**Background**
A marine research group needs a semi-autonomous underwater vehicle for diver training and control trials. It tows one diver, who holds it with both hands while it keeps depth and heading. The group works from a small boat and in a pool. The maker is a small machine shop that builds 12 a year. It can't pay for moulds or dies, and one fitter assembles each vehicle. This is a premium product: reliability counts for more than price.

**Goals**
- Pull ahead with at least 200 N, and run for 15 minutes at full thrust.
- Turn, roll, rise and sink on command, even without headway.
- Show the diver depth and heading during the tow.
- Stop driving when the diver lets go, with a second stop that doesn't rely on the same controls.
- Carry a 1 kg accessory, weightless in water, on one M5 screw.
- Carry a hand lamp supplied by the vehicle.
- Float slightly when left alone, in the sea and in fresh water.
- Let the batteries be reached without dismantling the propulsion.

**Constraints**
- Depth 50 m in salt water, IP68.
- On-board supply of 50 V, rated 950 W.
- Charging and data by one cable, with nothing opened.
- At most 25 kg in air, lifted from one hook.
- Stored size at most 1,050 mm wide, 600 mm long and 350 mm high, with the lifting gear laid aside.

**Design reasoning**

**What the dive asks**

At 50 m the water presses with 1,025 × 9.81 × 50 = 0.50 MPa. That sizes every dry space. The 200 N pull sizes the propellers and whatever aims them. Twelve vehicles a year rule out moulds, so shapes come from sheet, turned and milled stock, and printed nylon.

**Decisions**

1. **Two thrusters that tilt.** Equal thrust drives ahead, unequal thrust turns, and tilting gives rise, dive and roll. The alternative is two fixed thrusters plus two vertical ones. Two more 193 mm ducts in line with the 150 mm display would take 536 of the 600 mm length, just where the float and the diver's arms belong. The thrusters sit beside the deck, 778 mm apart, which makes the vehicle 971 mm wide. The arms pass the wings by 25 mm and the ducts' sides by 27.5 mm, so that a finger isn't crushed; at 732 mm apart the gaps would be 2 and 4.5 mm. Ahead of each duct the wing is cut back as well, and its edge stays about 26 mm from the tilting mouth; an edge 12 mm further aft would leave only about 16 mm.

2. **A direct propeller drive.** A frameless 85 × 23 mm motor gives 2.4 N m at 1,600 rpm, or 402 W at the shaft. If 60% reaches the jet of a 155 mm propeller, thrust is (2 × 1,000 × 0.0189 × 241²)^(1/3) = 130 N each. A gearbox would add wear and another part to the pod. Two 6000 bearings carry the shaft, one for thrust each way. Two lip seals rated 10 bar stand in tandem, twice the pressure at depth.

 An open duct would let a hand reach the blades, so guards close both ends. Their slots are under 8 mm wide, which asks for 20 mm to the blades; they lie 50 mm ahead of them and 23 mm behind. The front guard's rings are part of the tail cone, and the rear guard is screwed to the duct.

 Both motors at 10.5 A would draw 2 × 10.5 A × 50 V = 1,050 W. The controller therefore caps the total power at 950 W, also at a full pack's higher voltage.

3. **Tilt drives in a cross tube under the deck.** The gear motor with brake and encoder is 148 mm long, so it can't lie across a 110 mm pod. Two of them fit end to end in a 536 mm aluminium tube, 56 mm outside and 51 mm inside.

| Tilt axis | Needed | Available |
|---|---|---|
| Torque | 130 N × 0.070 m = 9.1 N m | 14 N m rated, 15 peak |
| Outer 6804 bearing | 130 × 162.5 / 52.5 = 402 N | above 2 kN static |
| Keyway at 15 N m | 2,500 N on 12 × 1.6 mm = 130 MPa | about 205 MPa yield |

 The range is 90° each way at 60°/s. The brake holds the pod without power.

4. **One folded deck.** A 3 mm sheet of 5052-H32 has a 275 mm flat middle, a 43 mm deep trough on each side, and a wing beyond it. The folds stiffen it lengthwise and the cross tube stiffens it crosswise. A flat sheet would need added ribs, and separate seats for housings and grips. Here the troughs take the battery housings, and the 42° slopes set the grips' angle.

5. **Two battery housings.** Each holds a 50 V, 3 Ah pack and feeds its own thruster, so the heavy current has a short way. One long housing would lie on the centreline, where the display and the float are. The aluminium tubes are 80 mm across and thinned to 1.5 mm between the caps. Hoop stress is 0.5 × 40 / 1.5 = 13 MPa. Buckling governs: 2.6 × 69,000 × (1.5 / 80)^2.5 / (126 / 80) = 5.5 MPa, eleven times the pressure at 50 m. The acetal caps seal with two O-rings each.

6. **The display in the middle of the deck.** An acetal can hangs under the deck with the controller and the depth sensor. Its aluminium cover carries the display behind a 10 mm acrylic window, and lifts out from above. Its screws come from below, so the float must come off first.

7. **Float low, ballast lower.** A milled PVC foam block fills the deck's arch around can and cross tube. It crushes at 2 MPa, four times the pressure. Two stainless runners underneath are both feet and ballast. On them alone the vehicle leans back on its ducts, so a cradle comes with it: a 20 mm board under the runners, with two notched posts, 164 mm high, under the deck's troughs at the stern. Three stainless plates of about 0.13 kg each trim between sea and fresh water.

8. **Grips and stops.** Each grip has a sprung proportional button for the thrust of its side. Let go, and that propeller stops. Separately, a magnet key on the diver's lanyard holds a reed switch shut. Pulling it off cuts both drives in hardware.

9. **Corrosion.** Bare seats join lower plate, deck, battery tubes and cross tube into one conductor with two zinc anodes. Bearing grease isolates the pods, so each has its own anode.

**How the pieces are made**

- Deck, lower plate and socket bracket: laser-cut 5052 sheet, powder coated. Deck and bracket are also folded, so their holes stay clear of the bends.
- Battery tubes, caps, can, noses, pod bodies, motor housings and face plates: turned, then drilled or milled. Bearings and shaft seals therefore sit on turned diameters.
- Arms and pivot blocks: milled aluminium; the arms' inside corners are rounded for the cutter.
- Cross tube: turned, with its gland boss and two feet welded on before anodising.
- Tail cones, ducts, guards, propellers, trays and lamp body: printed PA12. The ducts have slots through which powder comes out and foam goes in.
- Runners and trim weights: laser-cut stainless 316.
- Cradle: sawn from polyethylene board and screwed together. It stays ashore or on the boat, and the model shows the vehicle without it.
- Bought: motors, bearings, seals, packs, display, sensor, buttons, lamp unit, snap hook, glands, plugs, anodes and the lifting bridle.

**Cables**

- Each 7 mm thruster cable leaves a plug on its housing, passes the wing, and winds once round the tilt drive's face plate before it enters the arm. The turn takes up the tilt.
- Bus cables join both housings to the can. The tether brings charge and data to the right housing and parks in a socket on the wing.
- Leads to the cover, the elbow and the tilt drives have loops, so each part comes out far enough to unplug.

**Assembly and service**

1. Build each thruster with its arm, then each tilt drive on its face plate.
2. Slide the tilt drives into the cross tube and add the pivot blocks.
3. Fit the trim weights to the float, sink the cross tube in it and screw on the runners.
4. Fit can, grips and the fore ends of the housings to the deck, and plug in the leads.
5. Slide the battery tubes on from astern and close them. Lead the tilt drives' cable into the can while it is still open, then lower the cover and thread the sling. As drawn, that cable is too short to lay the float aside while the cover's screws go in, so it needs a loop.
6. Raise the float under the deck, screw the pivot blocks to the wings and the arms to the tilt shafts.
7. Add lower plate, tether socket and lamp. Test for leaks under vacuum; the cross tube has no port for this yet and needs one.

To reach a battery, the fitter unscrews the relief valve to let air in, undoes four cap screws and one saddle screw and draws the tube astern.

**Check against the brief**

| Target | Verdict |
|---|---|
| 200 N ahead | To be tested; 235 N calculated within 950 W, less 2 × 11 N for the guards = 213 N |
| 15 minutes at full thrust | To be tested; 3 Ah / 9.5 A = 19 minutes at 950 W in all |
| Turn, roll, rise, sink | Not shown; the pitching moments below must be worked out, then tested in water |
| Depth and heading shown | Met, by the display in the deck |
| Depth and heading kept | Not shown; the controller has the sensors, but its control must be worked out and tested |
| Two independent stops | Met, by sprung buttons and the magnet key |
| 1 kg accessory, M5 | Met, by a clinch nut in the deck |
| Hand lamp | Met, by a lamp on its own cable, stowed on a snap hook; a closed chain link would have to be bent open to free it |
| Floats in both waters | Missed at the 21.3 kg budget, see below |
| Battery access | Met, five screws and a relief valve |
| 50 m, IP68 | To be tested under pressure |
| 50 V, 950 W | Met, by the controller's cap; 9 A per motor at 50 V leaves 260 × (9 / 10.5)^(2/3) = 235 N |
| Charge and data by one cable | Met, by the tether |
| 25 kg | Met at the 21.3 kg budget |
| One hook | Met, by a two-leg sling rated 300 kg against the 21.3 kg budget |
| 1,050 × 600 × 350 mm | Met: 971 × about 470 × about 305 mm with thrusters level and the tether parked; about 325 mm high on the cradle |

**Weak spots**

- Displacement is estimated at 19.5 litres, which carries 20.0 kg in the sea and 19.5 kg in fresh water. The build must come in about 1.5 kg under its mass budget to float in both, even with the trim weights off in fresh water. At 0.9 kg of lift per litre, the float must grow by at least 1.5 / 0.9 = 1.7 litres, plus what an error in that estimate asks. Foam set low costs righting moment, so ballast and trim must be worked out with it.
- The thrust line lies an estimated 36 mm above the centre of gravity, a pitching moment of 235 × 0.036 = 8.5 N m. The righting moment is only about 1.3 N m, so the diver's drag and the tilts must balance it. Pointed straight down, the thrusters give 235 × 0.070 = 16 N m about the tilt axis. The balance must be worked out for every tilt before release.
- The can's 7 mm acetal floor sees 19 MPa if its rim is rigid and 32 MPa if it hinges. Both figures leave out the depth sensor's hole and creep. The floor must be worked out with them before release, and thickened if it falls short. It is the first thing to watch in the pressure test.
- Off its cradle the vehicle leans back on its ducts and loads the tilt brakes. A brake that slips drops the stern on hands or feet, so it is set down on the cradle only.
- The guards put 0.0068 m² of bars in each thruster's stream of about 1.76 m/s. At a drag coefficient of 1 they take 0.5 × 1,000 × 0.0068 × 1.76² = 11 N. That leaves only 13 N above the target, so the pull must be tested with the guards on. Hands still belong on the grips while it is powered.

**Open points**

The model that follows doesn't have these changes yet.

- Its release waits for the larger float with its ballast, the longer tilt cable and the cross tube's vacuum port. It also waits for the sums on the can's floor and on the balance at every tilt, and for any change that they ask.

design.py (build123d, millimetres) builds the pieces and their assembly, and ends with product, the parts list, where each made piece names the folder of its shop programs. Its other words: bodies: what moves as one, the first standing still; joins: how the copies of a body hold; joints: a tree, each at 0 in the pose drawn; cables: drawn only; order: each copy with the way it comes from, and how far; show: about six seconds of the product at work; stands: false if it is held, hung or bolted down; mounted: what a wall, door or bench holds; slack: loose by nature, but captive; yearly: how many are made in a year; spec: the ratings, loads, sizes and flows of such a product; drives: what moves each axis; tools: tool points with their payload. Part 1 of 4:

FILE: design.py
"""Semi-autonomous underwater vehicle: a folded deck, two battery housings and two tilting ducted thrusters.

x is to starboard, y forward, z up. Turned pieces have their axis on their own z; a profile is a list of
(diameter, z), and a third figure is the radius of the arc that reaches that point.
"""
import math

from build123d import *


SIDES = (-1, 1)  # port, starboard
PITCH = {2.5: 0.45, 3: 0.5, 4: 0.7, 5: 0.8, 8: 1.25, 10: 1.5, 12: 1.5, 16: 1.5}
CLEAR = {3: 3.4, 4: 4.5, 5: 5.5}
CLINCH_HOLE, CLINCH_D = {4: 5.4, 5: 6.4}, {4: 7.9, 5: 8.7}  # self-clinching nuts
SUNK_HEAD = 2.24  # ISO 10642 head, in thread diameters
GROOVE = {2: (2.7, 1.55), 2.5: (3.3, 1.95), 3: (4, 2.35)}  # O-ring cord: width and depth of its groove
SEAL_PLAY = 0.1  # a spigot under its bore
THREAD_L = {"cover": 4.8, "frame": 6.8, "controller": 7.3, "cap": 8.8, "saddle": 14.2, "bracket": 9.2, "radial": 8.7, "tray": 7.3, "plate": 10.1, "elbow": 6, "plug": 8, "button": 13,
            "mount": 8.1, "wing": 10.2, "adapter": 5.7, "arm": 7.1, "gland": 13, "runner": 9.2, "pod": 7, "cone": 9.1, "propeller": 9.2}  # depth of the tapped holes, by what goes into them
BOARD_T, BOARD_HOLE = 1.6, 3.2
UP, DOWN = (Align.CENTER, Align.CENTER, Align.MIN), (Align.CENTER, Align.CENTER, Align.MAX)


def polar(radius, angle):
    return radius * math.cos(math.radians(angle)), radius * math.sin(math.radians(angle))


def circle_of(radius, angles):
    return [polar(radius, angle) for angle in angles]


def fold_runs(corners, thickness, radius):
    """Angles of the bends and lengths of the flats between them, from the corners of a sheet's top face."""
    legs = [(b[0] - a[0], b[1] - a[1]) for a, b in zip(corners, corners[1:])]
    slopes = [math.degrees(math.atan2(rise, run)) for run, rise in legs]
    angles = [b - a for a, b in zip(slopes, slopes[1:])]
    backs = [0, *((radius + thickness * (a < 0)) * math.tan(math.radians(abs(a)) / 2) for a in angles), 0]
    return angles, [math.hypot(*leg) - backs[k] - backs[k + 1] for k, leg in enumerate(legs)]


# Deck: a flat middle, then on each side a slope, a trough, a rise and a wing
DECK_Z, DECK_T, DECK_BEND_R = 210, 3, 4
DECK_HALF, SLOPE_ANGLE, TROUGH_DROP, TROUGH_END = 140, 42, 43, 214
RISE_ANGLE, WING_DROP, WING_TIP = 25, 28, 309
DECK_STERN, DECK_BOW = -215, 197
DECK_BOW_CORNERS = [(110, 160, 60), (46, DECK_BOW, 60)]
FOLD_EDGES = [(DECK_STERN, 140), (-196, 140), (-187, 115), (-178, 72)]  # aft and fore end of each bend
DECK_ANGLES, DECK_RUNS = fold_runs(
    [(0, 0), (DECK_HALF, 0), (DECK_HALF + TROUGH_DROP / math.tan(math.radians(SLOPE_ANGLE)), -TROUGH_DROP), (TROUGH_END, -TROUGH_DROP),
     (TROUGH_END + (TROUGH_DROP - WING_DROP) / math.tan(math.radians(RISE_ANGLE)), -WING_DROP), (WING_TIP, -WING_DROP)], DECK_T, DECK_BEND_R)
WING_ROOT = WING_TIP - DECK_RUNS[4]
TROUGH_Z, WING_Z = DECK_Z - TROUGH_DROP, DECK_Z - WING_DROP
HAND_SLOT, HAND_SLOT_Y, SLOT_BRIDGE = (70, 26), (-168, 162), 5
PAYLOAD_Y = 107  # a clinch nut M5 under the hole takes the payload's screw
HANGER_Y = -196
SLING_X, SLING_Y, SLING_SLOT = 258.5, 8, (9.5, 27)  # the slots lie over the centre of gravity
LASH_X, LASH_Y, LASH_SLOT = 258, -145, (4.5, 26)
CORD_AT, CORD_D, CORD_STOP_H = [(46, -186), (46, -168)], 3, 3  # down the slope, and y; the battery tubes draw off over the stops
GROMMET_AT, GROMMET_HOLE = (32, 80), 12
WING_GROMMET, WING_BITE, WING_SIDE = (280, -14), 265, 299  # the wing is cut back for the swing of the duct and of the arm

# Thrusters: z runs forward from the middle of the pod's body, x inboard
THRUSTER_X, POD_Y, POD_Z = 389, 30, DECK_Z - 10  # arms and ducts pass the wings by at least 25
POD_D, BODY_HALF, POD_FLAT = 110, 22, 49
NOSE_TIP, NOSE_CORNER_R = 66, 36
MOTOR_END_D, MOTOR_END_Z, CONE_END_D, CONE_END_Z, CONE_WALL = 91, -80, 31, -199, 3
DUCT_FOIL = [(82, -240), (88, -212), (94, -180), (96.5, -159), (95, -151.5), (91, -149), (87, -152), (82.5, -168), (79, -195)]
DUCT_CELL = [(80.5, -227), (83, -227), (86.4, -212), (92.4, -180), (94.5, -166), (94.8, -159), (93.5, -153), (91, -150.8), (88.4, -153), (84.2, -168), (81.8, -181), (80.6, -195)]
DUCT_MOUTH, DUCT_MOUTH_ARCS = (178.6, 184.4, -154, -148), [(10, 26), (34, 50)]  # two slots open each cell at the leading edge, for the powder and the foam
STRUT_PLAY, DUCT_SCREW_HOLE, CONE_SLOT_Z, CONE_LEDGE = 0.6, 3.8, -146, (34, -163)  # the ledge ends the screws' windows squarely
DUCT_RIB, CONE_SHAFT_WAY, CONE_SCREW_WAY, CONE_NECK_BORE, CONE_BOSS_WAY = 9, 16, 8, 14, (30, -102)  # the rib in degrees
STRUT_ANGLES, STRUT_T, STRUT_R, STRUT_BOSS_D = range(30, 390, 60), 3, 89.5, 8
STRUT_FRONT, STRUT_BACK, STRUT_ROOT_BACK, DUCT_SCREW_Z = -151, -163, -172, -167
PROP_D, PROP_Z, PROP_ANGLE, BLADES = 155, -214, 95, 3
BLADE = [(8, 12, 18, 7.5), (19, 31, 20, 7), (32, 47, 21, 6), (45, 57, 22, 5), (57, 61, 22, 4), (68, 57, 19, 3), (79, 40, 12, 2.4)]  # radius, width, depth, thickness
PROP_HUB = [(CONE_END_D, -201), (22, -226, 90)]
GUARD_BAR, GUARD_FRONT_Z, GUARD_HUB_R = (1.6, 8), -153, 15  # the bars' thickness and depth
GUARD_FRONT, GUARD_REAR = ([first + 9.4 * k for k in range(6)] for first in (33, 23.4))  # radii of the rings; the slots stay under 8
GUARD_SCREWS, GUARD_LUG_R, GUARD_LUG_T, GUARD_BOSS_L = circle_of(86, (0, 120, 240)), 5, 5, 12

# Inside the pod
STATOR_D, STATOR_STACK, STATOR_Z, STATOR_SEAT_Z, ROTOR_BORE = 85, 23, -67.5, -51, 51  # frameless motor 85 x 23
SHAFT_D, SHAFT_FRONT, SHAFT_BACK, SHAFT_TAPER_Z = 10, -27, -222, (-196, -200)
SHAFT_BEARING, SHAFT_SEAL = (10, 26, 8), (12, 22, 7)  # bearing 6000; DIN 3760 seal, two in tandem with grease between them
FRONT_BEARING_Z, REAR_BEARING_Z = -35, -83
PIN_D, PIN_L, PROP_PIN_L, HUB_PIN_Z, PROP_PIN_Z = 3, 20, 24, -39.2, -204.5
HUB_HOLES, HUB_HOLE_D = circle_of(16.5, range(30, 390, 60)), 13
BAY_D, BAY_FLOOR, MOAT_D, MOAT_FLOOR = 78, -24, (35, 75), -29
UNDERCUT_D, UNDERCUT_FLAT, UNDERCUT_HALF, UNDERCUT_R = 105, 37, 20, 27  # it spares the arm's pad
SPIGOT_D, SPIGOT_END, SPIGOT_GROOVE_Z = 98, -42, -36.7
POD_MOUTH_D, POD_MOUTH_Z = 99.5, -31.5  # wider than the O-ring, as far as the screw holes reach
NOSE_SEAL_D, NOSE_GROOVE_Z, NOSE_THREAD, NOSE_PITCH = 90, 25.7, 86, 1.5
BODY_THREAD_Z, NOSE_THREAD_Z, RELIEF = (32.5, 39.5), (30.5, 40.5), 3
POD_SCREW_Z, POD_SCREW_R, POD_SCREW_ANGLES = -28, 54.4, (45, 135, 225, 315)
POD_ANODE, POD_ANODE_R, POD_ANODE_Z, TEST_PORT = (12, 6), 53.5, -28.5, (5, 12, 0.5)  # the last, for a vacuum test: thread, width and depth of its spot face
LEAD_HOLES, LEAD_HOLE, PHASE_ANGLES = circle_of(28.5, range(0, 360, 60)), 20, (174, 180, 186)  # the motor's plugs pass these holes
DRIVE_BOARD_D, STANDOFF_L, STANDOFF_AT = 72, 45, circle_of(30, (30, 150, 270))
BOSS_D, BOSS_END, CONE_SCREWS, CONE_FLANGE_T = 60, -94, circle_of(23, (0, 120, 240)), 4
SEAL_BOSS_D, SEAL_BOSS_END = 29, BOSS_END - SHAFT_SEAL[2]
NOSE_CROWN_R = ((POD_D / 2 - NOSE_CORNER_R) ** 2 + (NOSE_TIP - BODY_HALF) ** 2 - NOSE_CORNER_R**2) / (2 * (NOSE_TIP - BODY_HALF - NOSE_CORNER_R))
NOSE_BLEND = NOSE_CROWN_R / (NOSE_CROWN_R - NOSE_CORNER_R)
NOSE_OUT = [(0, NOSE_TIP), ((POD_D - 2 * NOSE_CORNER_R) * NOSE_BLEND, NOSE_TIP - NOSE_CROWN_R + (BODY_HALF - NOSE_TIP + NOSE_CROWN_R) * NOSE_BLEND, NOSE_CROWN_R),
            (POD_D, BODY_HALF, NOSE_CORNER_R)]
NOSE_IN = [(NOSE_SEAL_D + 1, BODY_HALF), (NOSE_SEAL_D, BODY_HALF + 1.5), (NOSE_SEAL_D, NOSE_THREAD_Z[0]), (NOSE_THREAD, NOSE_THREAD_Z[0]),
           (NOSE_THREAD, NOSE_THREAD_Z[1]), (NOSE_THREAD + 0.4, NOSE_THREAD_Z[1]), (NOSE_THREAD + 0.4, NOSE_THREAD_Z[1] + RELIEF),
           (NOSE_THREAD - 2, NOSE_THREAD_Z[1] + RELIEF), (70, 52), (44, 58), (0, 58)]
BODY_FORE = [(NOSE_THREAD - 2, BODY_THREAD_Z[1]), (NOSE_THREAD, BODY_THREAD_Z[1] - 1), (NOSE_THREAD, BODY_THREAD_Z[0] - RELIEF), (NOSE_SEAL_D - 1, BODY_THREAD_Z[0] - RELIEF),
             (NOSE_SEAL_D - SEAL_PLAY, BODY_THREAD_Z[0] - RELIEF - 0.8), (NOSE_SEAL_D - SEAL_PLAY, BODY_HALF), (POD_D, BODY_HALF)]
POD_LAND_D = POD_MOUTH_D - SEAL_PLAY
BODY_AFT = [(SPIGOT_D - 1.1, SPIGOT_END), (SPIGOT_D - SEAL_PLAY, SPIGOT_END + 1), (SPIGOT_D - SEAL_PLAY, POD_MOUTH_Z), (POD_LAND_D, POD_MOUTH_Z + 0.8), (POD_LAND_D, -BODY_HALF),
            (POD_D, -BODY_HALF)]
BODY_BAY = [(BAY_D + 1, BODY_THREAD_Z[1]), (BAY_D, BODY_THREAD_Z[1] - 0.5), (BAY_D, BAY_FLOOR), (20, BAY_FLOOR)]
BODY_SEAT = [(84, SPIGOT_END), (84, FRONT_BEARING_Z), (SHAFT_BEARING[1] + 1, FRONT_BEARING_Z), (SHAFT_BEARING[1], FRONT_BEARING_Z + 0.5),
             (SHAFT_BEARING[1], SHAFT_FRONT), (20, SHAFT_FRONT)]
MOTOR_OUT = [(SEAL_BOSS_D - 1, SEAL_BOSS_END), (SEAL_BOSS_D, SEAL_BOSS_END + 0.5), (SEAL_BOSS_D, BOSS_END), (BOSS_D - 1, BOSS_END), (BOSS_D, BOSS_END + 0.5), (BOSS_D, MOTOR_END_Z),
             (MOTOR_END_D, MOTOR_END_Z), (POD_D, -BODY_HALF, -400)]
MOTOR_IN = [(POD_MOUTH_D + 0.6, -BODY_HALF), (POD_MOUTH_D, -BODY_HALF - 0.5), (POD_MOUTH_D, POD_MOUTH_Z), (SPIGOT_D, POD_MOUTH_Z - 2), (SPIGOT_D, SPIGOT_END - 0.5),
            (SPIGOT_D - 3, STATOR_SEAT_Z), (STATOR_D + 1, STATOR_SEAT_Z), (STATOR_D + 0.05, STATOR_SEAT_Z - 1),
            (STATOR_D + 0.05, STATOR_Z), (STATOR_D - 2.4, STATOR_Z), (STATOR_D - 2.4, -74.5), (SHAFT_BEARING[1] + 1, -74.5), (SHAFT_BEARING[1], -75),
            (SHAFT_BEARING[1], REAR_BEARING_Z), (19, REAR_BEARING_Z)]
SHAFT_SEAL_Z = SEAL_BOSS_END + 2 * SHAFT_SEAL[2] + 0.5
MOTOR_SEAL_SEAT = [(SHAFT_SEAL[1] + 0.4, SEAL_BOSS_END), (SHAFT_SEAL[1], SEAL_BOSS_END + 0.5), (SHAFT_SEAL[1], SHAFT_SEAL_Z), (19, SHAFT_SEAL_Z)]
HUB_FORE = [(14.5, FRONT_BEARING_Z - 0.2), (14.5, FRONT_BEARING_Z - 1), (PIN_L, FRONT_BEARING_Z - 1), (PIN_L, STATOR_Z + STATOR_STACK + 2), (ROTOR_BORE - 1, STATOR_Z + STATOR_STACK + 2),
            (ROTOR_BORE - 0.03, STATOR_Z + STATOR_STACK + 1.5), (ROTOR_BORE - 0.03, STATOR_Z - 2), (55, STATOR_Z - 2)]
HUB_AFT = [(14.5, REAR_BEARING_Z + SHAFT_BEARING[2]), (14.5, STATOR_Z - 4.5), (55, STATOR_Z - 4.5)]
SHAFT_FORE = [(SHAFT_D - 1, SHAFT_FRONT), (SHAFT_D, SHAFT_FRONT - 0.5), (SHAFT_D, REAR_BEARING_Z), (SHAFT_SEAL[0], REAR_BEARING_Z)]
SHAFT_AFT = [(SHAFT_D - 1, SHAFT_BACK), (SHAFT_D, SHAFT_BACK + 0.5), (SHAFT_D, SHAFT_TAPER_Z[1]), (SHAFT_SEAL[0], SHAFT_TAPER_Z[0])]  # the pin's hole passes the lips untouched

# Arms: x runs forward from the tilt axis and y up; z = 0 lies on the pod's flat
TILT_Y, TILT_Z, TILT_RANGE = 65, DECK_Z - 80, 90  # the axis lies under the deck
ARM_X, ARM_T, ARM_HALF, ARM_CROWN, ARM_HUB_R, ARM_CHIN, ARM_THROAT = THRUSTER_X - POD_FLAT, 16, 21, 14, 21, 13, 34
ARM_HEAD = POD_Y - TILT_Y, POD_Z - TILT_Z
ARM_PLAN = [(ARM_HEAD[0] - ARM_HALF, ARM_CHIN, 3), *[(ARM_HEAD[0] + s * ARM_HALF, ARM_HEAD[1] + ARM_CROWN, 8) for s in SIDES], (ARM_HEAD[0] + ARM_HALF, ARM_THROAT, 20),
            (ARM_HUB_R, 12, 20), (ARM_HUB_R, -ARM_HUB_R, 20), (-ARM_HUB_R, -ARM_HUB_R, 20), (-ARM_HUB_R, ARM_CHIN, 3.5)]
PAD_SCREWS, PAD_DOWELS, ARM_COUNTERBORE = [(i * 13, j * 7.5) for i in SIDES for j in SIDES], circle_of(16, (0, 180)), (8, 6)
DOWEL_D, DOWEL_L, DOWEL_WAY = 5, 12, 5.1  # of the pod's two dowels, the second has play in the arm
THRUSTER_CABLE, PAD_WAY, PAD_WAY_L, ARM_WAY, ARM_WAY_L, PAD_RING_D = 7, 10, 14, 8.5, 12, 18.5  # the cable rises in the arm, and turns into the pod inside an O-ring
HUB_SCREWS, HUB_DOWEL, PILOT_D, PILOT_L = circle_of(14.5, (0, 180, 270)), polar(14.5, 90), 14, 3  # these screws are reached from under the pod

# Tilt drives: z runs outboard from the cross tube's end
LIP, MOUTH_STEP = 2, 1  # a plug's flange; a tube's mouth is wider, so that the screw holes can't cut the O-rings
CROSS_D, CROSS_ID, CROSS_BORE, CROSS_HALF = 56, 51, 52, 268
CROSS_SCREW_Z, CROSS_SCREW_ANGLES = -9, (0, 180, 270)
CROSS_MOUTH = [(CROSS_BORE + MOUTH_STEP + 0.6, 0), (CROSS_BORE + MOUTH_STEP, -0.5), (CROSS_BORE + MOUTH_STEP, -14), (CROSS_BORE, -15.5), (CROSS_BORE, -28), (CROSS_ID, -29)]
BLOCK_X, BLOCK_T, BLOCK_W, BLOCK_CORNER_R, BLOCK_TOP, BLOCK_BORE = CROSS_HALF + CROSS_SCREW_Z, 22, 70, 25, WING_Z - DECK_T - TILT_Z, CROSS_D + 0.2
WING_SCREW_Y, BLOCK_NOSE = (-28, 0), 7  # from the tilt axis
GLAND_BOSS_X, GLAND_BOSS_HOLE, GLAND_HEADING = 50, 17, -20
GLAND_BOSS_OUT = [(GLAND_BOSS_HOLE - 1, -4), (GLAND_BOSS_HOLE - 0.1, -3.5), (GLAND_BOSS_HOLE - 0.1, 0), (20, 0), (20, 5)]
TILT_BEARING, TILT_SEAL, OUTER_BEARING_Z, INNER_BEARING_Z = (20, 32, 7), (22, 35, 7), 7.5, -45  # two bearings 6804; DIN 3760 seal
TILT_CIRCLIP, KEY, KEY_Z, KEY_TOP, KEYWAY_L, CHIP_HOLE_D = (19, 1.2), (4, 16), -47, 7.6, 20, 5  # DIN 471 groove and thickness; DIN 6885 key 4 x 4 x 16
FACE_BACK, FACE_FRONT, FACE_NECK_D, FACE_GROOVES_Z, FACE_CAVITY = -50, 22.5, 44, (-18, -24), 27
ADAPTER_D, ADAPTER_T, ADAPTER_L, ADAPTER_SCREW_Z, ADAPTER_SCREW_ANGLES = 50.5, 5, 20.5, 16, (90, 210, 330)
GEARMOTOR_SCREWS, GEARMOTOR_BOSS, GEARMOTOR_SHAFT, GEARMOTOR_SHAFT_L = circle_of(17, (45, 135, 225, 315)), 22, 12, 28  # planetary gear motor, 42 mm
ADAPTER_OUT = [(ADAPTER_D - 1, -ADAPTER_T), (ADAPTER_D, 0.5 - ADAPTER_T), (ADAPTER_D, ADAPTER_L)]
ADAPTER_IN = [(FACE_NECK_D + 0.85, ADAPTER_L), (FACE_NECK_D + 0.05, ADAPTER_L - 0.4), (FACE_NECK_D + 0.05, 0), (GEARMOTOR_BOSS + 0.1, 0), (GEARMOTOR_BOSS + 0.1, -ADAPTER_T)]
FACE_OUT = [(FACE_NECK_D - 1, FACE_BACK), (FACE_NECK_D, FACE_BACK + 0.5), (FACE_NECK_D, -28.8), (CROSS_ID - 0.4, -28.8), (CROSS_BORE - SEAL_PLAY, -27.4), (CROSS_BORE - SEAL_PLAY, -14),
            (CROSS_BORE + MOUTH_STEP - SEAL_PLAY, -13.5), (CROSS_BORE + MOUTH_STEP - SEAL_PLAY, 0), (CROSS_D, 0)]
FACE_NOSE = [(FACE_NECK_D - 1, FACE_FRONT), (FACE_NECK_D, FACE_FRONT - 0.5), (FACE_NECK_D, LIP), (CROSS_D - 1, LIP), (CROSS_D, LIP - 0.5)]
TILT_SEAL_Z, SHOULDER_Z, TILT_SEAT = FACE_FRONT - TILT_SEAL[2] - 0.5, OUTER_BEARING_Z + TILT_BEARING[2], TILT_BEARING[1] - 0.02
FACE_IN = [(TILT_SEAL[1] + 0.4, FACE_FRONT), (TILT_SEAL[1], FACE_FRONT - 0.5), (TILT_SEAL[1], TILT_SEAL_Z), (TILT_BEARING[1] + 0.6, TILT_SEAL_Z),
           (TILT_SEAT, TILT_SEAL_Z - 0.4), (TILT_SEAT, OUTER_BEARING_Z), (FACE_CAVITY, OUTER_BEARING_Z)]
INNER_SHOULDER = INNER_BEARING_Z + TILT_BEARING[2]
FACE_RECESS = [(TILT_BEARING[1] + 0.6, FACE_BACK), (TILT_SEAT, FACE_BACK + 0.4), (TILT_SEAT, INNER_SHOULDER), (FACE_CAVITY, INNER_SHOULDER)]
HUB_Z, HUB_T, TILT_SHAFT_BACK, TILT_BORE_L = ARM_X - ARM_T - CROSS_HALF, 9, -49, 24
TILT_STEM = [(TILT_BEARING[0] - 1, TILT_SHAFT_BACK), (TILT_BEARING[0], TILT_SHAFT_BACK + 0.5), (TILT_BEARING[0], SHOULDER_Z), (TILT_SEAL[0] - 0.6, SHOULDER_Z),
             (TILT_SEAL[0], SHOULDER_Z + 0.8), (TILT_SEAL[0], HUB_Z - HUB_T), (2 * ARM_HUB_R - 1, HUB_Z - HUB_T), (2 * ARM_HUB_R, HUB_Z - HUB_T + 0.5)]
TILT_HUB = [(PILOT_D - 1.05, HUB_Z + PILOT_L), (PILOT_D - 0.05, HUB_Z + PILOT_L - 0.5), (PILOT_D - 0.05, HUB_Z), (2 * ARM_HUB_R - 1, HUB_Z), (2 * ARM_HUB_R, HUB_Z - 0.5)]
TILT_GROOVE = TILT_CIRCLIP[0], INNER_BEARING_Z - TILT_CIRCLIP[1] - 0.1, INNER_BEARING_Z
CHIP_HOLE_Z = TILT_SHAFT_BACK + KEYWAY_L + CHIP_HOLE_D / 2 - 1

# Battery housings: z runs forward, y up
HOUSING_X, HOUSING_Y, HOUSING_Z, HOUSING_D, HOUSING_HALF = 201, -54, DECK_Z + 4, 80, 94
HOUSING_ID, HOUSING_BORE, PRY_NOTCH = 74, 75, (12, 2)
HOUSING_WAIST = [(HOUSING_ID, -31), (77, -37)]  # the wall is thinned between the caps; it buckles at ten times the pressure at 50 m
CAP_BACK, CAP_GROOVES_Z, CAP_RECESS_D, FAR_FLOOR, NEAR_FLOOR, CAP_SCREW_Z, CAP_SCREW_ANGLES = -24, (-13.7, -19.7), 54, -10, -13, -5.5, (45, 135)
HOUSING_MOUTH = [(HOUSING_BORE + MOUTH_STEP + 0.6, 0), (HOUSING_BORE + MOUTH_STEP, -0.5), (HOUSING_BORE + MOUTH_STEP, -10), (HOUSING_BORE, -11.5), (HOUSING_BORE, -25), (HOUSING_ID, -26)]
CAP_LAND_D = HOUSING_BORE + MOUTH_STEP - SEAL_PLAY
CAP_OUT = [(HOUSING_BORE - 1.1, CAP_BACK), (HOUSING_BORE - SEAL_PLAY, CAP_BACK + 1), (HOUSING_BORE - SEAL_PLAY, -10), (CAP_LAND_D, -9.5), (CAP_LAND_D, 0), (HOUSING_D, 0)]
CAP_FACE = [(HOUSING_D - 1, LIP), (HOUSING_D, LIP - 0.5)]
BLANK_FACE = [(66, LIP + 5), (70, LIP + 3, 2), (70, LIP), *CAP_FACE]
CAP_RECESS = [(CAP_RECESS_D + 2, CAP_BACK), (CAP_RECESS_D, CAP_BACK + 1)]
POWER_PORT, SMALL_PORTS, LOW_PORT, TRAY_SCREWS = (0, 15), [(-17, -2), (17, -2)], (0, -13), circle_of(31, (20, 160))
PLATE_D, PLATE_T, PLATE_BORE, PLATE_SCREWS = 74, 3, 16.4, circle_of(25, (30, 120, 210, 300))
ELBOW_STEPS, ELBOW_CORNER_R, ELBOW_BOSS, ELBOW_TURN = [(32, 11), (24, 16)], 4, (16, 3), -15  # each square step: side, height
ELBOW_SCREWS, ELBOW_SIDE, ELBOW_CABLE_Z = circle_of(15, (90, 180, 270)), 17, 5.5  # the cable leaves by a flat on the fourth corner
ELBOW_STEM, ELBOW_STEM_L, ELBOW_GROOVE_Z, ELBOW_PLUG, ELBOW_CABLE_HOLE, ELBOW_LEAD_IN, ELBOW_BEND_R = 16, 13, -8.5, 8, 6.2, 0.8, 7.5
CELL_D, PACK_L, PROTECTION = 18.6, 135, (52, 8)  # 18650 cells with their links and wrap; the round protection board behind them
TRAY_D, TRAY_L, TRAY_RING_T, SHELF_Y, SHELF_T, SHELF_W, TRAY_BOSS_H = 73, 138.5, 3.5, 18, 2.5, 56, 3
PACK_Y = SHELF_Y - CELL_D * (math.sqrt(3) + 1) / 2
TRAY_NOTCH, TRAY_NOTCH_DROP, TIE_Z, TIE = (34, 10), 5, (-18, -122), (3.6, 1)
POWER_BOARD, POWER_BOARD_Z, POWER_BOARD_HOLES = (36, 84), -70, (28, 76)
SADDLE_W, SADDLE_FOOT, SADDLE_T, SADDLE_HORN, SADDLE_LIFT = 44, 22, 12, 13, HOUSING_Z - TROUGH_Z
BRACKET_W, BRACKET_H, BRACKET_SCREWS = 34, 24.5, [(-10, -28), (10, -28)]

# Central unit: z = 0 is the deck's underside. The can hangs there by its flange, and the cover lifts out of the deck
COVER_D, COVER_H, WINDOW, WINDOW_R, WINDOW_Y, WINDOW_GAP, WINDOW_BEVEL = 150, 8, (88, 48), 3, -4, 0.3, 0.5
WINDOW_T, WINDOW_BOSS_H, WINDOW_SEAT, WINDOW_SEAT_R, WINDOW_GROOVE_Z, WINDOW_LEAD_IN = 10, 3, (98, 58), 9, 3.5, 0.8  # 5 MPa at 50 m
FRAME_D, FRAME, FRAME_T, FRAME_OPENING = 120, (104, 80), 4, (76, 42)  # it bears the window against the water
FRAME_SCREWS = [(x, WINDOW_Y + s * 34) for x in (-30, 0, 30) for s in SIDES]
LAMP_AT, LAMP_D, LAMP_DEPTH = (15, 52), 10, 5
CAN_SCREWS = circle_of(85, range(0, 360, 60))
COVER_SCREWS, COVER_PILOT_Z = circle_of(71.75, (70, 110, 210, 250, 290, 330)), COVER_H - WINDOW_T  # clear of the glands
FLANGE_D, CAN_D, CAN_BORE, CAN_H, CAN_FLANGE_T, CAN_LEDGE, CAN_FLOOR, CAN_WELL_D, CAN_RING_D = 184, 136, 122, 42, 8, -31, -35, 100, 131
CAN_PADS, CAN_PORT_Y, CAN_PORT_Z, CAN_PORT_L, SENSOR_AT = (146, 62), (-18, 0, 18), -25, 18, (0, -35)
CONTROL_BOARD_D, CONTROL_SCREWS, SENSOR_WAY = 118, circle_of(54, (45, 135, 225, 315)), 11
LCD, LCD_HOLES, LCD_BEZEL, LCD_VIEW, LCD_STANDOFF_L = (93, 70), (88, 65), (83, 50, 7.6), (72, 40), 8  # display module 12864
COVER_TOP = [(COVER_D - 2, COVER_H), (COVER_D, COVER_H - 1)]
COVER_UNDER = [(CAN_BORE - 1.2, COVER_PILOT_Z), (CAN_BORE - 0.2, COVER_PILOT_Z + 0.5), (CAN_BORE - 0.2, 0), (COVER_D, 0)]
CAN_IN = [(CAN_BORE + 1, 0), (CAN_BORE, -0.5), (CAN_BORE, CAN_LEDGE), (CAN_WELL_D, CAN_LEDGE), (CAN_WELL_D, CAN_FLOOR), (0, CAN_FLOOR)]
CAN_Z = DECK_Z - DECK_T

# Grips: they lie along the slopes and rise inboard
GRIP_D, GRIP_L, GRIP_Y, GRIP_LIFT, GRIP_U = 24, 82, 112, 13, 14
MOUNT_L, MOUNT_W, MOUNT_H, MOUNT_R = 24, 30, 25, 12
GRIP_THREAD, GRIP_THREAD_L, GRIP_BORE, GRIP_HOLLOW_L, BUTTON_THREAD, BUTTON_TRAVEL = 16, 12, 6, 70, 12, 3
MOUNT_SCREW_Y, MOUNT_HOLE_Z, MOUNT_WIRE_HOLE, MOUNT_THREAD_L = 10.5, -16, 7, 15
GRIP_TIP = [(GRIP_D - 6, GRIP_L), (GRIP_D, GRIP_L - 3, 3)]
GRIP_ROOT = [(GRIP_THREAD - 2, -GRIP_THREAD_L), (GRIP_THREAD, 1 - GRIP_THREAD_L), (GRIP_THREAD, 0), (GRIP_D - 1, 0), (GRIP_D, 0.5)]

# Lower plate: a flat shelf under the stern, on two spacers
LOWER_W, LOWER_T, LOWER_Y, LOWER_Z, LOWER_CORNER_R, LOWER_NOTCH = 230, 3, (-175, -97), DECK_Z - 47, 20, (60, 7)  # the notch: half width, depth
ANODE_X, ANODE_Y, ANODE_D, ANODE_T = 27, -152, 24, 6
SPACER_AT, SPACER_AF, SPACER_L, SPACER_THREAD_L, STUD_L = [(s * 70, -120) for s in SIDES], 8, CAN_Z - LOWER_Z, 12, 12

# Float: closed-cell PVC foam of 100 kg/m3 that crushes at 2 MPa, four times the pressure at 50 m, sealed with epoxy paint. z = 0 is the deck's underside
WATERLINES = [(8, -192, 196, 249, 14), (35, -139, 195, 247, 16), (62, -89, 194, 245, 25), (88, -37, 190, 238, 46),
              (110, 17, 178, 212, 72)]  # depth, stern, bow, half width, y of that width
STERN_FULL, BOW_FULL, FLOAT_H, FLOAT_HALF = 3.8, 3.6, WATERLINES[-1][0], WATERLINES[0][3]  # 2 is an ellipse
BROW_Y, BROW_ANGLE = 150, 20  # from there the top falls to the bow
FLOAT_CROWN, FLOAT_SHOULDER, FLOAT_FILLET_R, CHANNEL_W, CHANNEL_Z, SPACER_HOLE = DECK_HALF - 3, -TROUGH_DROP - 1, 10, CROSS_D + 2, TILT_Z - CAN_Z, 12
FLOAT_TOP = [(FLOAT_CROWN, 0), (FLOAT_CROWN - FLOAT_SHOULDER / math.tan(math.radians(SLOPE_ANGLE)), FLOAT_SHOULDER, FLOAT_FILLET_R), (FLOAT_HALF + 1, FLOAT_SHOULDER)]
FLOAT_WELLS = [  # name, place, diameter, depth
    ("room for the can's flange", (0, 0), FLANGE_D + 2, CAN_FLANGE_T + 4), ("room for the can", (0, 0), CAN_D + 2, CAN_H + 1), ("room for the depth sensor", SENSOR_AT, 24, CAN_H + 12),
    ("room for the payload's nut", (0, PAYLOAD_Y), 24, 12), ("way for the angle gland", (GLAND_BOSS_X, TILT_Y), 34, CAN_H + 16)]
NUT_ROOM_DEPTH = 19
FLOAT_POCKETS = [  # name, x from and to, y from and to, depth
    ("room for the can's pads", (-77, 77), (-35, 35), CAN_H + 1), ("room for the glands", (-108, 108), (-29, 29), 35),
    ("room for the fingers", (-40, 40), (146, 215), 25), ("room for the fingers", (-40, 40), (-215, -150), 35),
    *[("window over the cross tube", sorted((s * 178, s * 270)), (TILT_Y - CHANNEL_W / 2 - 1, TILT_Y + CHANNEL_W / 2 + 1), CAN_H + 16) for s in SIDES]]
CABLE_WAYS = [*[[(s * 100, 8), (s * 122, 24), (s * 148, 58), (s * 160, 80), (s * 157, 112)] for s in SIDES], [(GLAND_BOSS_X, TILT_Y), (104, 38), (115, 4), (108, -15), (90, -18)]]
CABLE_WAY_W, CABLE_WAY_DEPTH = 16, 40

# Runners and trim weights: the vehicle is set down on its cradle only, which bears the runners and the deck's stern; the runners also keep it upright in the water
RUNNER_W, RUNNER_H = 20, CAN_Z - FLOAT_H
RUNNER_TAIL, RUNNER_NOSE, RUNNER_RAIL, RUNNER_SHOE = -40, 130, 14, -48  # forward of the tilt axis, and up; the trim weights come out behind the tail
RUNNER_PLAN = [(RUNNER_TAIL, 0), (RUNNER_TAIL, -30, 10), (100, -RUNNER_H, 40), (RUNNER_NOSE, -RUNNER_H, 15), (RUNNER_NOSE, 0, 10)]
RUNNER_WINDOW = [(RUNNER_TAIL, -RUNNER_RAIL, 5), (32, RUNNER_SHOE, 20), *[(RUNNER_NOSE - RUNNER_RAIL, top, 10) for top in (RUNNER_SHOE, -RUNNER_RAIL)]]  # it leaves the weight in the shoe
FOOT_X, FOOT, FOOT_SCREW_Y, RUNNER_COUNTERBORE = 50, (CROSS_D - 2, 12, 18), 20, (10, RUNNER_H - 12)  # the feet of the cross tube: width, thickness, height
RUNNER_SCREWS = [Location(Plane((s * FOOT_SCREW_Y, -RUNNER_H, 0), z_dir=(0, -1, 0))) for s in SIDES]
RUNNER_SPOT_D, RUNNER_SPOT_DEPTHS = 14, (62, 43)  # spot faces in the slanting sole, where the counterbores begin
WEIGHTS, WEIGHT, WEIGHT_R, WEIGHT_SEAT = 3, (80, 42, 5), 9, 88  # they lie in a recess that begins so far under the deck
WEIGHT_AT = -16, 0  # abreast of the centre of gravity, and to port against the lamp and the tether
WEIGHT_SCREWS, INSERT = [(WEIGHT_AT[0] + s * 25, WEIGHT_AT[1]) for s in SIDES], (12, 20)

# Instrument: a hand lamp on its cable. It is stowed on a snap hook, which a link holds to the hanger round the deck's edge
LINK_D, LINK_PLAY, HANGER_R, HANGER_RUN, HANGER_Z = 1.6, 0.05, 4, 17, DECK_Z - DECK_T / 2
CHAIN_LINK, CHAIN_SLANT, CHAIN_EYE = (6, 12), 46, (10, 3)  # along the middle of the wire; the lamp's eye: diameter, wire
SNAP_WIRE, SNAP_SIZE = 1.6, (14, 34)  # a snap hook of spring wire, along the middle of the wire
HEAD_D, HEAD_BACK, HEAD_FRONT, HEAD_RIBS, LAMP_UNIT = 36, -17, 18, (8, 12.5), (26, 18)
STEM_LEAN, STEM = 6, [(26, -11), (24, -26), (20, -48), (23, -49), (23, -54), (18, -55), (17, -78), (0, -86, 8.6)]
STEM_GROOVES, BARREL_AT, BARREL_D, BARREL_L, CONDUIT_D, CONDUIT_BORE = (-28, -34, -40), (20, 0, -72), 17, 24, 8, 4
OUTLET_DROOP, OUTLET_Z, OUTLET_L, OUTLET_D, INSTRUMENT_CABLE = 15, -5, 42, (18, 9), 6

# Sling and tether
SLING_APEX, WEBBING, WEBBING_BUNCH, TOGGLE = DECK_Z + 290, (25, 1.5), 12, (6, 9, 40)  # the toggle: waist, ends, length
LINK_WIRE, LINK_SIZE, RING_SIZE, EYE_SIZE = 6, (24, 52), (38, 44), (22, 16)  # along the middle of the wire
TETHER_SOCKET_H, TETHER_PLUG_H, TETHER_LEAN = 52, 42, 40
PERCH_W, PERCH_Y, PERCH_RUNS, PERCH_HOLE, PERCH_SCREWS = 14, -161, (32, 25), 17, (8, 24)  # the socket's bracket; its screws pass the lashing slot

# Where the sockets stand on the boards
CONTROL_SOCKETS = {"left bus": (-39, 0), "right bus": (39, 0), "left grip": (-39, 18), "right grip": (39, 18), "tilt": (33, -21.5),
                   "display": (-14, 42), "lamp": (15, 43), "depth": (0, -48)}
POWER_SOCKETS = {"pack": (0, 29), "thruster": (0, -34), "bus": (15.5, -14), "outside": (15.5, 19), "drive": (-15.5, -18), "key": (-15.5, -26), "thermistor": (-15.5, -10)}
DRIVE_SOCKETS = {"supply": (0, 23), "phases": (-25, -2), "hall": (29.5, -3), "bus": (15, -25)}


def section(*profile):
    """Half section of a turned piece."""
    with BuildSketch(Plane.XZ) as half:
        with BuildLine():
            for a, b in zip(profile, [*profile[1:], profile[0][:2]]):
                ends = (a[0] / 2, a[1]), (b[0] / 2, b[1])
                if len(b) == 3:
                    RadiusArc(*ends, b[2])
                elif math.dist(*ends) > 1e-6:
                    Line(*ends)
        make_face()
    return half.sketch


def back(profile):
    """The same profile from its other end."""
    arcs = [(), *(tuple(-r for r in p[2:]) for p in profile[:0:-1])]
    return [(*p[:2], *arc) for p, arc in zip(profile[::-1], arcs)]


def band(inner, outer, z0, z1):
    return section((inner, z0), (outer, z0), (outer, z1), (inner, z1))


def ring_groove(bore, cord, z):
    """Section of the groove for an O-ring that seals in that bore."""
    width, depth = GROOVE[cord]
    return band(bore - 2 * depth, bore + 0.5, z - width / 2, z + width / 2)


def outline(corners):
    """A face from corners (x, y), or (x, y, radius) where they are rounded."""
    with BuildSketch() as shape:
        with BuildLine():
            Polyline(*[c[:2] for c in corners], close=True)
        make_face()
        for x, y, radius in (c for c in corners if len(c) == 3):
            fillet(shape.vertices().sort_by_distance((x, y, 0))[0], radius)
    return shape.sketch


def rounded(size, radius, grow=0, at=(0, 0)):
    """A rectangle with round corners, grown by so much all round."""
    with BuildSketch() as shape:
        with Locations(at):
            RectangleRounded(size[0] + 2 * grow, size[1] + 2 * grow, radius + grow)
    return shape.sketch


def drilled(d, depth):
    Cylinder(d / 2, depth, align=DOWN, mode=Mode.SUBTRACT)


def tapped(size, depth):
    """A blind thread; the core hole runs two pitches further."""
    drilled(size, depth)
    drilled(size - PITCH[size], depth + 2 * PITCH[size])


def reamed(d, depth):
    """A blind hole for a dowel; the drill runs further."""
    drilled(d, depth)
    drilled(d - 0.2, depth + 1)


def countersunk(size, depth):
    head = SUNK_HEAD * size
    drilled(CLEAR[size], depth)
    Cone(0, head / 2, head / 2, align=DOWN, mode=Mode.SUBTRACT)
    Cylinder(head / 2, 1, align=UP, mode=Mode.SUBTRACT)


def radial(radius, z, angles):
    """Places on a cylinder, with z pointing outward."""
    return [Location(Plane((*polar(radius, a), z), x_dir=(0, 0, 1), z_dir=(*polar(1, a), 0))) for a in angles]


def on_top(points, z):
    return [Pos(x, y, z) for x, y in points]


def underneath(points, z):
    return [Pos(x, y, z) * Rot(180, 0, 0) for x, y in points]


def grid(size, centre=(0, 0)):
    return [(centre[0] + i * size[0] / 2, centre[1] + j * size[1] / 2) for i in SIDES for j in SIDES]


def bend_axis(run, angle, thickness, radius):
    return Axis((run, 0, radius if angle > 0 else -radius - thickness), (0, -math.copysign(1, angle), 0))


def panels(angles, runs, thickness, radius):
    """Where each flat of a folded sheet begins: on its top face, with x along the sheet."""
    places = [Location()]
    for angle, run in zip(angles, runs):
        axis = bend_axis(run, angle, thickness, radius).position
        places.append(places[-1] * Pos(axis) * Rot(0, -angle, 0) * Pos(0, 0, -axis.Z))
    return places


def bend_section(run, edges, thickness):
    return Face(Wire.make_polygon([(run, edges[0], 0), (run, edges[1], 0), (run, edges[1], -thickness), (run, edges[0], -thickness)]))


DECK_PANELS = panels(DECK_ANGLES, DECK_RUNS, DECK_T, DECK_BEND_R)
WING_EDGE = [(WING_BITE, -170, 12), (WING_BITE, -100, 6), (WING_TIP, -84, 12), (WING_TIP, -52, 12), (WING_SIDE, -34, 12), (WING_SIDE, FOLD_EDGES[3][1], 6)]
DECK_OUTLINES = [
    [(0, DECK_STERN), (DECK_RUNS[0], DECK_STERN), (DECK_RUNS[0], FOLD_EDGES[0][1]), *DECK_BOW_CORNERS, (0, DECK_BOW)],
    *[[(0, a[0]), (run, b[0]), (run, b[1]), (0, a[1])] for a, b, run in zip(FOLD_EDGES, FOLD_EDGES[1:], DECK_RUNS[1:])],
    [(0, FOLD_EDGES[3][0]), *[(x - WING_ROOT, *rest) for x, *rest in WING_EDGE], (0, FOLD_EDGES[3][1])]]
SADDLE_Y = HOUSING_Y - HOUSING_HALF - CAP_SCREW_Z, HOUSING_Y + HOUSING_HALF + LIP + SADDLE_T / 2  # saddle, bracket
MOUNT_U = GRIP_U - MOUNT_HOLE_Z
DECK_HOLES = [  # for each panel: along the sheet, y, diameter
    [(0, 0, COVER_D + 0.6), (0, PAYLOAD_Y, CLINCH_HOLE[5]), (0, HANGER_Y, CLEAR[4]), *[(x, y, CLEAR[4]) for x, y in CAN_SCREWS if x > 0], (*SPACER_AT[1], 4)],
    [(*GROMMET_AT, GROMMET_HOLE), (MOUNT_U, GRIP_Y, MOUNT_WIRE_HOLE), *[(MOUNT_U, GRIP_Y + s * MOUNT_SCREW_Y, CLEAR[4]) for s in SIDES], *[(*at, CORD_D + 1) for at in CORD_AT]],
    [(HOUSING_X - DECK_PANELS[2].position.X, y, CLEAR[5] + 0.5) for y in SADDLE_Y],
    [],
    [*[(BLOCK_X - WING_ROOT, TILT_Y + y, CLEAR[5] + 1) for y in WING_SCREW_Y], (WING_GROMMET[0] - WING_ROOT, WING_GROMMET[1], GROMMET_HOLE)]]
DECK_SLOTS = [  # the same, with width and length
    [((HAND_SLOT[0] + SLOT_BRIDGE) / 4, y, (HAND_SLOT[0] - SLOT_BRIDGE) / 2, HAND_SLOT[1]) for y in HAND_SLOT_Y], [], [], [],
    [(SLING_X - WING_ROOT, SLING_Y, *SLING_SLOT), (LASH_X - WING_ROOT, LASH_Y, *LASH_SLOT)]]
SLOT_R = 2


# ---- Frame

def make_deck():
    with BuildPart() as deck:
        for place, corners in zip(DECK_PANELS, DECK_OUTLINES):
            extrude(place * outline(corners), DECK_T, dir=-Plane(place).z_dir)
        for place, angle, run, edges in zip(DECK_PANELS, DECK_ANGLES, DECK_RUNS, FOLD_EDGES):
            revolve(place * bend_section(run, edges, DECK_T), bend_axis(run, angle, DECK_T, DECK_BEND_R).located(place), abs(angle))
        for place, holes, slots in zip(DECK_PANELS, DECK_HOLES, DECK_SLOTS):
            if holes:
                with BuildSketch(place):
                    for u, y, d in holes:
                        with Locations((u, y)):
                            Circle(d / 2)
                    for u, y, width, length in slots:
                        with Locations((u, y)):
                            RectangleRounded(width, length, SLOT_R)
                extrude(amount=-DECK_T, mode=Mode.SUBTRACT)
        mirror(about=Plane.YZ)
    return deck.part


def both_sides(corners):
    return [*corners, *[(-x, *rest) for x, *rest in corners[::-1] if x]]


def lower_plan():
    (aft, fore), (half, depth) = LOWER_Y, LOWER_NOTCH
    with BuildSketch() as plan:
        add(outline(both_sides([(0, aft + depth, 200), (half, aft, 100), (LOWER_W / 2, aft, LOWER_CORNER_R), (LOWER_W / 2, fore, LOWER_CORNER_R / 2)])))
        with Locations(*[(s * ANODE_X, ANODE_Y) for s in SIDES]):
            Circle(CLEAR[5] / 2, mode=Mode.SUBTRACT)
        with Locations(*SPACER_AT):
            Circle(CLEAR[4] / 2, mode=Mode.SUBTRACT)
    return plan.sketch


def make_lower_plate():
    with BuildPart() as plate:
        extrude(lower_plan(), LOWER_T, dir=(0, 0, -1))
    return plate.part


def make_spacer():
    with BuildPart() as rod:
        with BuildSketch():
            RegularPolygon(SPACER_AF / 2, 6, major_radius=False)
        extrude(amount=SPACER_L)
        with Locations(Pos(0, 0, SPACER_L), Rot(180, 0, 0)):
            tapped(4, SPACER_THREAD_L)
    return rod.part


def waterline(depth, stern, bow, half, widest):
    """A level section of the float: two half superellipses that meet where it is widest."""
    points = []
    for x, y in circle_of(1, range(90, 451, 15)):
        power, reach = (BOW_FULL, bow - widest) if y > 0 else (STERN_FULL, widest - stern)
        size = (abs(x) ** power + abs(y) ** power) ** (1 / power)
        points.append((half * x / size, widest + reach * y / size, -depth))
    across = Vector(-half * math.radians(15), 0)
    return Face(Wire([Edge.make_spline(points, [across, across], parameters=list(range(len(points))), scale=False)]))


def float_hull():
    """Full at the bow, and rising in a long run to the stern."""
    sections = [waterline(*row) for row in WATERLINES]
    with BuildPart() as hull:
        loft(sections)
        extrude(sections[0], WATERLINES[0][0], dir=(0, 0, 1))
    return hull.part


def float_pocket(xs, ys):
    return rounded((xs[1] - xs[0], ys[1] - ys[0]), FLOAT_FILLET_R + 0.5, at=(sum(xs) / 2, sum(ys) / 2))


def cable_way(points):
    with BuildSketch() as way:
        for a, b in zip(points, points[1:]):
            SlotCenterPoint((Vector(a) + Vector(b)) / 2, b, CABLE_WAY_W)
    return way.sketch


FLOAT_RECESSES = [  # from below: name, x from and to, y from and to, depth of the roof
    ("the seat of the lower plate", (-LOWER_W / 2 - 1, LOWER_W / 2 + 1), (LOWER_Y[0], LOWER_Y[1] + 1), SPACER_L),
    ("the recess for the trim weights", *[[at + s * (size / 2 + 1.5) for s in SIDES] for at, size in zip(WEIGHT_AT, WEIGHT)], WEIGHT_SEAT)]


def make_float():
    """It lies in the deck's arch and round the can, and the cross tube is sunk in it from below."""
    with BuildPart() as foam:
        Box(2 * FLOAT_HALF + 2, 2 * FLOAT_HALF, FLOAT_H, align=DOWN)
        for side in SIDES:
            shoulder = [(side * x, *rest) for x, *rest in (*FLOAT_TOP, (FLOAT_TOP[-1][0], 0))]
            extrude(Plane.XZ * outline(shoulder), FLOAT_HALF, both=True, mode=Mode.SUBTRACT)
        split(bisect_by=Plane((0, BROW_Y, 0), z_dir=(0, *polar(1, 90 - BROW_ANGLE))), keep=Keep.BOTTOM)
        with BuildSketch(Plane.YZ):
            with Locations((TILT_Y, CHANNEL_Z - FLOAT_H / 2)):
                SlotCenterToCenter(FLOAT_H, CHANNEL_W, rotation=90)
        extrude(amount=FLOAT_HALF + 1, both=True, mode=Mode.SUBTRACT)
        for _, at, d, depth in FLOAT_WELLS:
            with Locations(at):
                drilled(d, depth)
        for _, xs, ys, depth in FLOAT_POCKETS:
            extrude(float_pocket(xs, ys), depth, dir=(0, 0, -1), mode=Mode.SUBTRACT)
        for points in CABLE_WAYS:
            extrude(cable_way(points), CABLE_WAY_DEPTH, dir=(0, 0, -1), mode=Mode.SUBTRACT)
        for _, xs, ys, depth in FLOAT_RECESSES:
            extrude(Pos(0, 0, -depth) * float_pocket(xs, ys), FLOAT_H, dir=(0, 0, -1), mode=Mode.SUBTRACT)
        with Locations(*SPACER_AT):
            drilled(SPACER_HOLE, SPACER_L)
        with Locations(*CAN_SCREWS):
            drilled(SPACER_HOLE, NUT_ROOM_DEPTH)
        with Locations(*underneath(WEIGHT_SCREWS, -WEIGHT_SEAT)):
            drilled(INSERT[0] + 0.2, INSERT[1])
        add(float_hull(), mode=Mode.INTERSECT)
    return foam.part


def runner_profile():
    with BuildSketch() as profile:
        add(outline(RUNNER_PLAN))
        add(outline(RUNNER_WINDOW), mode=Mode.SUBTRACT)
    return profile.sketch


def make_runner():
    with BuildPart() as runner:
        extrude(runner_profile(), RUNNER_W / 2, both=True)
        with Locations(*RUNNER_SCREWS):
            drilled(*RUNNER_COUNTERBORE)
            drilled(CLEAR[5], RUNNER_H)
        for place, depth in zip(RUNNER_SCREWS, RUNNER_SPOT_DEPTHS):
            with Locations(place):
                drilled(RUNNER_SPOT_D, depth)
    return runner.part


def make_trim_weight():
    with BuildPart() as weight:
        extrude(rounded(WEIGHT[:2], WEIGHT_R, at=WEIGHT_AT), WEIGHT[2])
        with Locations(*WEIGHT_SCREWS):
            Hole(CLEAR[5] / 2 + 0.25)
    return weight.part


PERCH_PANELS = panels([TETHER_LEAN], PERCH_RUNS, DECK_T, DECK_BEND_R)

PERCH_OUTLINES = [[(0, -PERCH_W / 2, 3), (PERCH_RUNS[0], -PERCH_W / 2), (PERCH_RUNS[0], PERCH_W / 2), (0, PERCH_W / 2, 3)],
                  [(0, -PERCH_W / 2), (PERCH_RUNS[1], -PERCH_W / 2, 5), (PERCH_RUNS[1], PERCH_W / 2, 5), (0, PERCH_W / 2)]]
PERCH_HOLES = [(PERCH_SCREWS, CLINCH_HOLE[4]), ([PERCH_HOLE], CLEAR[4])]  # for each panel: places, diameter


def make_socket_bracket():
    """It leans the tether's parking socket astern; x runs forward."""
    with BuildPart() as bracket:
        for place, corners, (holes, d) in zip(PERCH_PANELS, PERCH_OUTLINES, PERCH_HOLES):
            extrude(place * outline(corners), DECK_T, dir=-Plane(place).z_dir)
            with Locations(*[place * Pos(u, 0) for u in holes]):
                drilled(d, DECK_T)
        revolve(bend_section(PERCH_RUNS[0], (-PERCH_W / 2, PERCH_W / 2), DECK_T), bend_axis(PERCH_RUNS[0], TETHER_LEAN, DECK_T, DECK_BEND_R), TETHER_LEAN)
    return bracket.part


# ---- Central unit

def window_seat(grow=0, y=0):
    return rounded(WINDOW_SEAT, WINDOW_SEAT_R, grow, (0, y))


def window_boss(grow=0, y=0):
    return rounded(WINDOW, WINDOW_R, grow, (0, y))


def make_cover():
    with BuildPart() as cover:
        revolve(section((0, COVER_H), *COVER_TOP, *back(COVER_UNDER), (0, COVER_PILOT_Z)), Axis.Z)
        extrude(Pos(0, 0, COVER_PILOT_Z) * window_seat(0, WINDOW_Y), WINDOW_T - WINDOW_BOSS_H, mode=Mode.SUBTRACT)
        chamfer(cover.faces().sort_by(Axis.Z)[0].inner_wires()[0].edges(), WINDOW_LEAD_IN)
        extrude(window_boss(WINDOW_GAP, WINDOW_Y), COVER_H, mode=Mode.SUBTRACT)
        chamfer(cover.faces().sort_by(Axis.Z)[-1].inner_wires()[0].edges(), WINDOW_BEVEL)
        with Locations(*underneath(FRAME_SCREWS, COVER_PILOT_Z)):
            tapped(3, THREAD_L["frame"])
        with Locations(*underneath(COVER_SCREWS, 0)):
            tapped(3, THREAD_L["cover"])
        with Locations((*LAMP_AT, COVER_H)):
            drilled(LAMP_D, LAMP_DEPTH)
            Hole(CLEAR[4] / 2)
    return cover.part


def make_window():
    """Cast sheet, annealed after milling. Its boss shows in the cover; its flange carries the O-ring."""
    width, depth = GROOVE[2]
    with BuildPart() as window:
        extrude(window_seat(-SEAL_PLAY), WINDOW_T - WINDOW_BOSS_H)
        with BuildSketch(Plane.XY.offset(WINDOW_GROOVE_Z)):
            add(window_seat())
            add(window_seat(-depth), mode=Mode.SUBTRACT)
        extrude(amount=width / 2, both=True, mode=Mode.SUBTRACT)
        extrude(window_boss(), WINDOW_T)
    return window.part


def frame_plan():
    with BuildSketch() as plan:
        Circle(FRAME_D / 2)
        with Locations((0, WINDOW_Y)):
            Rectangle(*FRAME, mode=Mode.INTERSECT)
            RectangleRounded(*FRAME_OPENING, WINDOW_R, mode=Mode.SUBTRACT)
        with Locations(*FRAME_SCREWS):
            Circle(CLEAR[3] / 2, mode=Mode.SUBTRACT)
    return plan.sketch


def make_window_frame():
    with BuildPart() as frame:
        extrude(frame_plan(), FRAME_T)
        with Locations(*grid(LCD_HOLES, (0, WINDOW_Y))):
            Hole(2.5 / 2)
    return frame.part


CAN_PORTS = [Location(Plane((s * CAN_PADS[0] / 2, y, CAN_PORT_Z), x_dir=(0, 0, 1), z_dir=(s, 0, 0))) for s in SIDES for y in CAN_PORT_Y]


def can_plan():
    """A round wall with a pad for the glands on each side."""
    with BuildSketch() as plan:
        Circle(CAN_D / 2)
        RectangleRounded(*CAN_PADS, 3)
        fillet(plan.vertices().filter_by(lambda v: v.Y and abs(math.hypot(v.X, v.Y) - CAN_D / 2) < 0.01), 6.5)
    return plan.sketch


def make_can():
    width, depth = GROOVE[3]
    with BuildPart() as can:
        Cylinder(FLANGE_D / 2, CAN_FLANGE_T, align=DOWN)
        extrude(can_plan(), CAN_H, dir=(0, 0, -1))
        revolve(section((0, 0), *CAN_IN), Axis.Z, mode=Mode.SUBTRACT)
        revolve(band(CAN_RING_D - width, CAN_RING_D + width, -depth, 0), Axis.Z, mode=Mode.SUBTRACT)
        with Locations(*CAN_PORTS):
            drilled(12, CAN_PORT_L)
        with Locations((*SENSOR_AT, CAN_FLOOR)):
            drilled(12, CAN_H)
        with Locations(*on_top(CONTROL_SCREWS, CAN_LEDGE)):
            tapped(3, THREAD_L["controller"])
        for size, places in ((4, CAN_SCREWS), (3, COVER_SCREWS)):
            with Locations(*places):
                drilled(CLEAR[size], CAN_FLANGE_T)
    return can.part


def make_control_board():
    with BuildPart() as board:
        Cylinder(CONTROL_BOARD_D / 2, BOARD_T, align=UP)
        with Locations(*CONTROL_SCREWS):
            Hole(BOARD_HOLE / 2)
        with Locations(SENSOR_AT):
            Hole(SENSOR_WAY / 2)
    return board.part


# ---- Battery housings

def mouth_at(mouth, half, end):
    return [(d, end * (half + z)) for d, z in mouth]


def make_housing_tube():
    with BuildPart() as tube:
        aft, fore = (mouth_at(HOUSING_MOUTH + HOUSING_WAIST, HOUSING_HALF, end) for end in SIDES)
        revolve(section((HOUSING_D, HOUSING_HALF), *fore, *back(aft), (HOUSING_D, -HOUSING_HALF)), Axis.Z)
        for z in (end * (HOUSING_HALF + CAP_SCREW_Z) for end in SIDES):
            with Locations(*radial(HOUSING_D / 2, z, CAP_SCREW_ANGLES)):
                countersunk(3, 5)
        with Locations(*radial(HOUSING_D / 2, -HOUSING_HALF - CAP_SCREW_Z, [270])):
            drilled(CLEAR[5], 5)
        with Locations((0, 0, -HOUSING_HALF), (0, 0, HOUSING_HALF)):
            Box(HOUSING_D + 2, PRY_NOTCH[0], 2 * PRY_NOTCH[1], mode=Mode.SUBTRACT)  # a blade in these notches eases the caps off their O-rings
    return tube.part


def cap(face, floor):
    """The plug that all three end caps share; z = 0 is the tube's end."""
    with BuildPart() as plug:
        revolve(section((0, face[0][1]), *face, *back(CAP_OUT), *CAP_RECESS, (CAP_RECESS_D, floor), (0, floor)), Axis.Z)
        for z in CAP_GROOVES_Z:
            revolve(ring_groove(HOUSING_BORE, 3, z), Axis.Z, mode=Mode.SUBTRACT)
        with Locations(*radial(CAP_LAND_D / 2, CAP_SCREW_Z, CAP_SCREW_ANGLES)):
            tapped(3, THREAD_L["cap"])
    return plug.part


SADDLE_THREAD = radial(CAP_LAND_D / 2, CAP_SCREW_Z, [270])


def make_blank_cap():
    with BuildPart() as blank:
        add(cap(BLANK_FACE, NEAR_FLOOR))
        with Locations(*SADDLE_THREAD):
            tapped(5, THREAD_L["saddle"])
    return blank.part


def make_far_cap():
    """It stays on its bracket with its cables when the tube is drawn off astern. Unscrewing its relief valve breaks the suction."""
    with BuildPart() as far:
        add(cap(CAP_FACE, FAR_FLOOR))
        for size, points in ((16, [POWER_PORT]), (12, [*SMALL_PORTS, LOW_PORT])):
            with Locations(*on_top(points, LIP)):
                drilled(size, LIP - FAR_FLOOR)
        with Locations(*on_top(BRACKET_SCREWS, LIP)):
            tapped(4, THREAD_L["bracket"])
        with Locations(*underneath(TRAY_SCREWS, CAP_BACK)):
            tapped(3, THREAD_L["tray"])
    return far.part
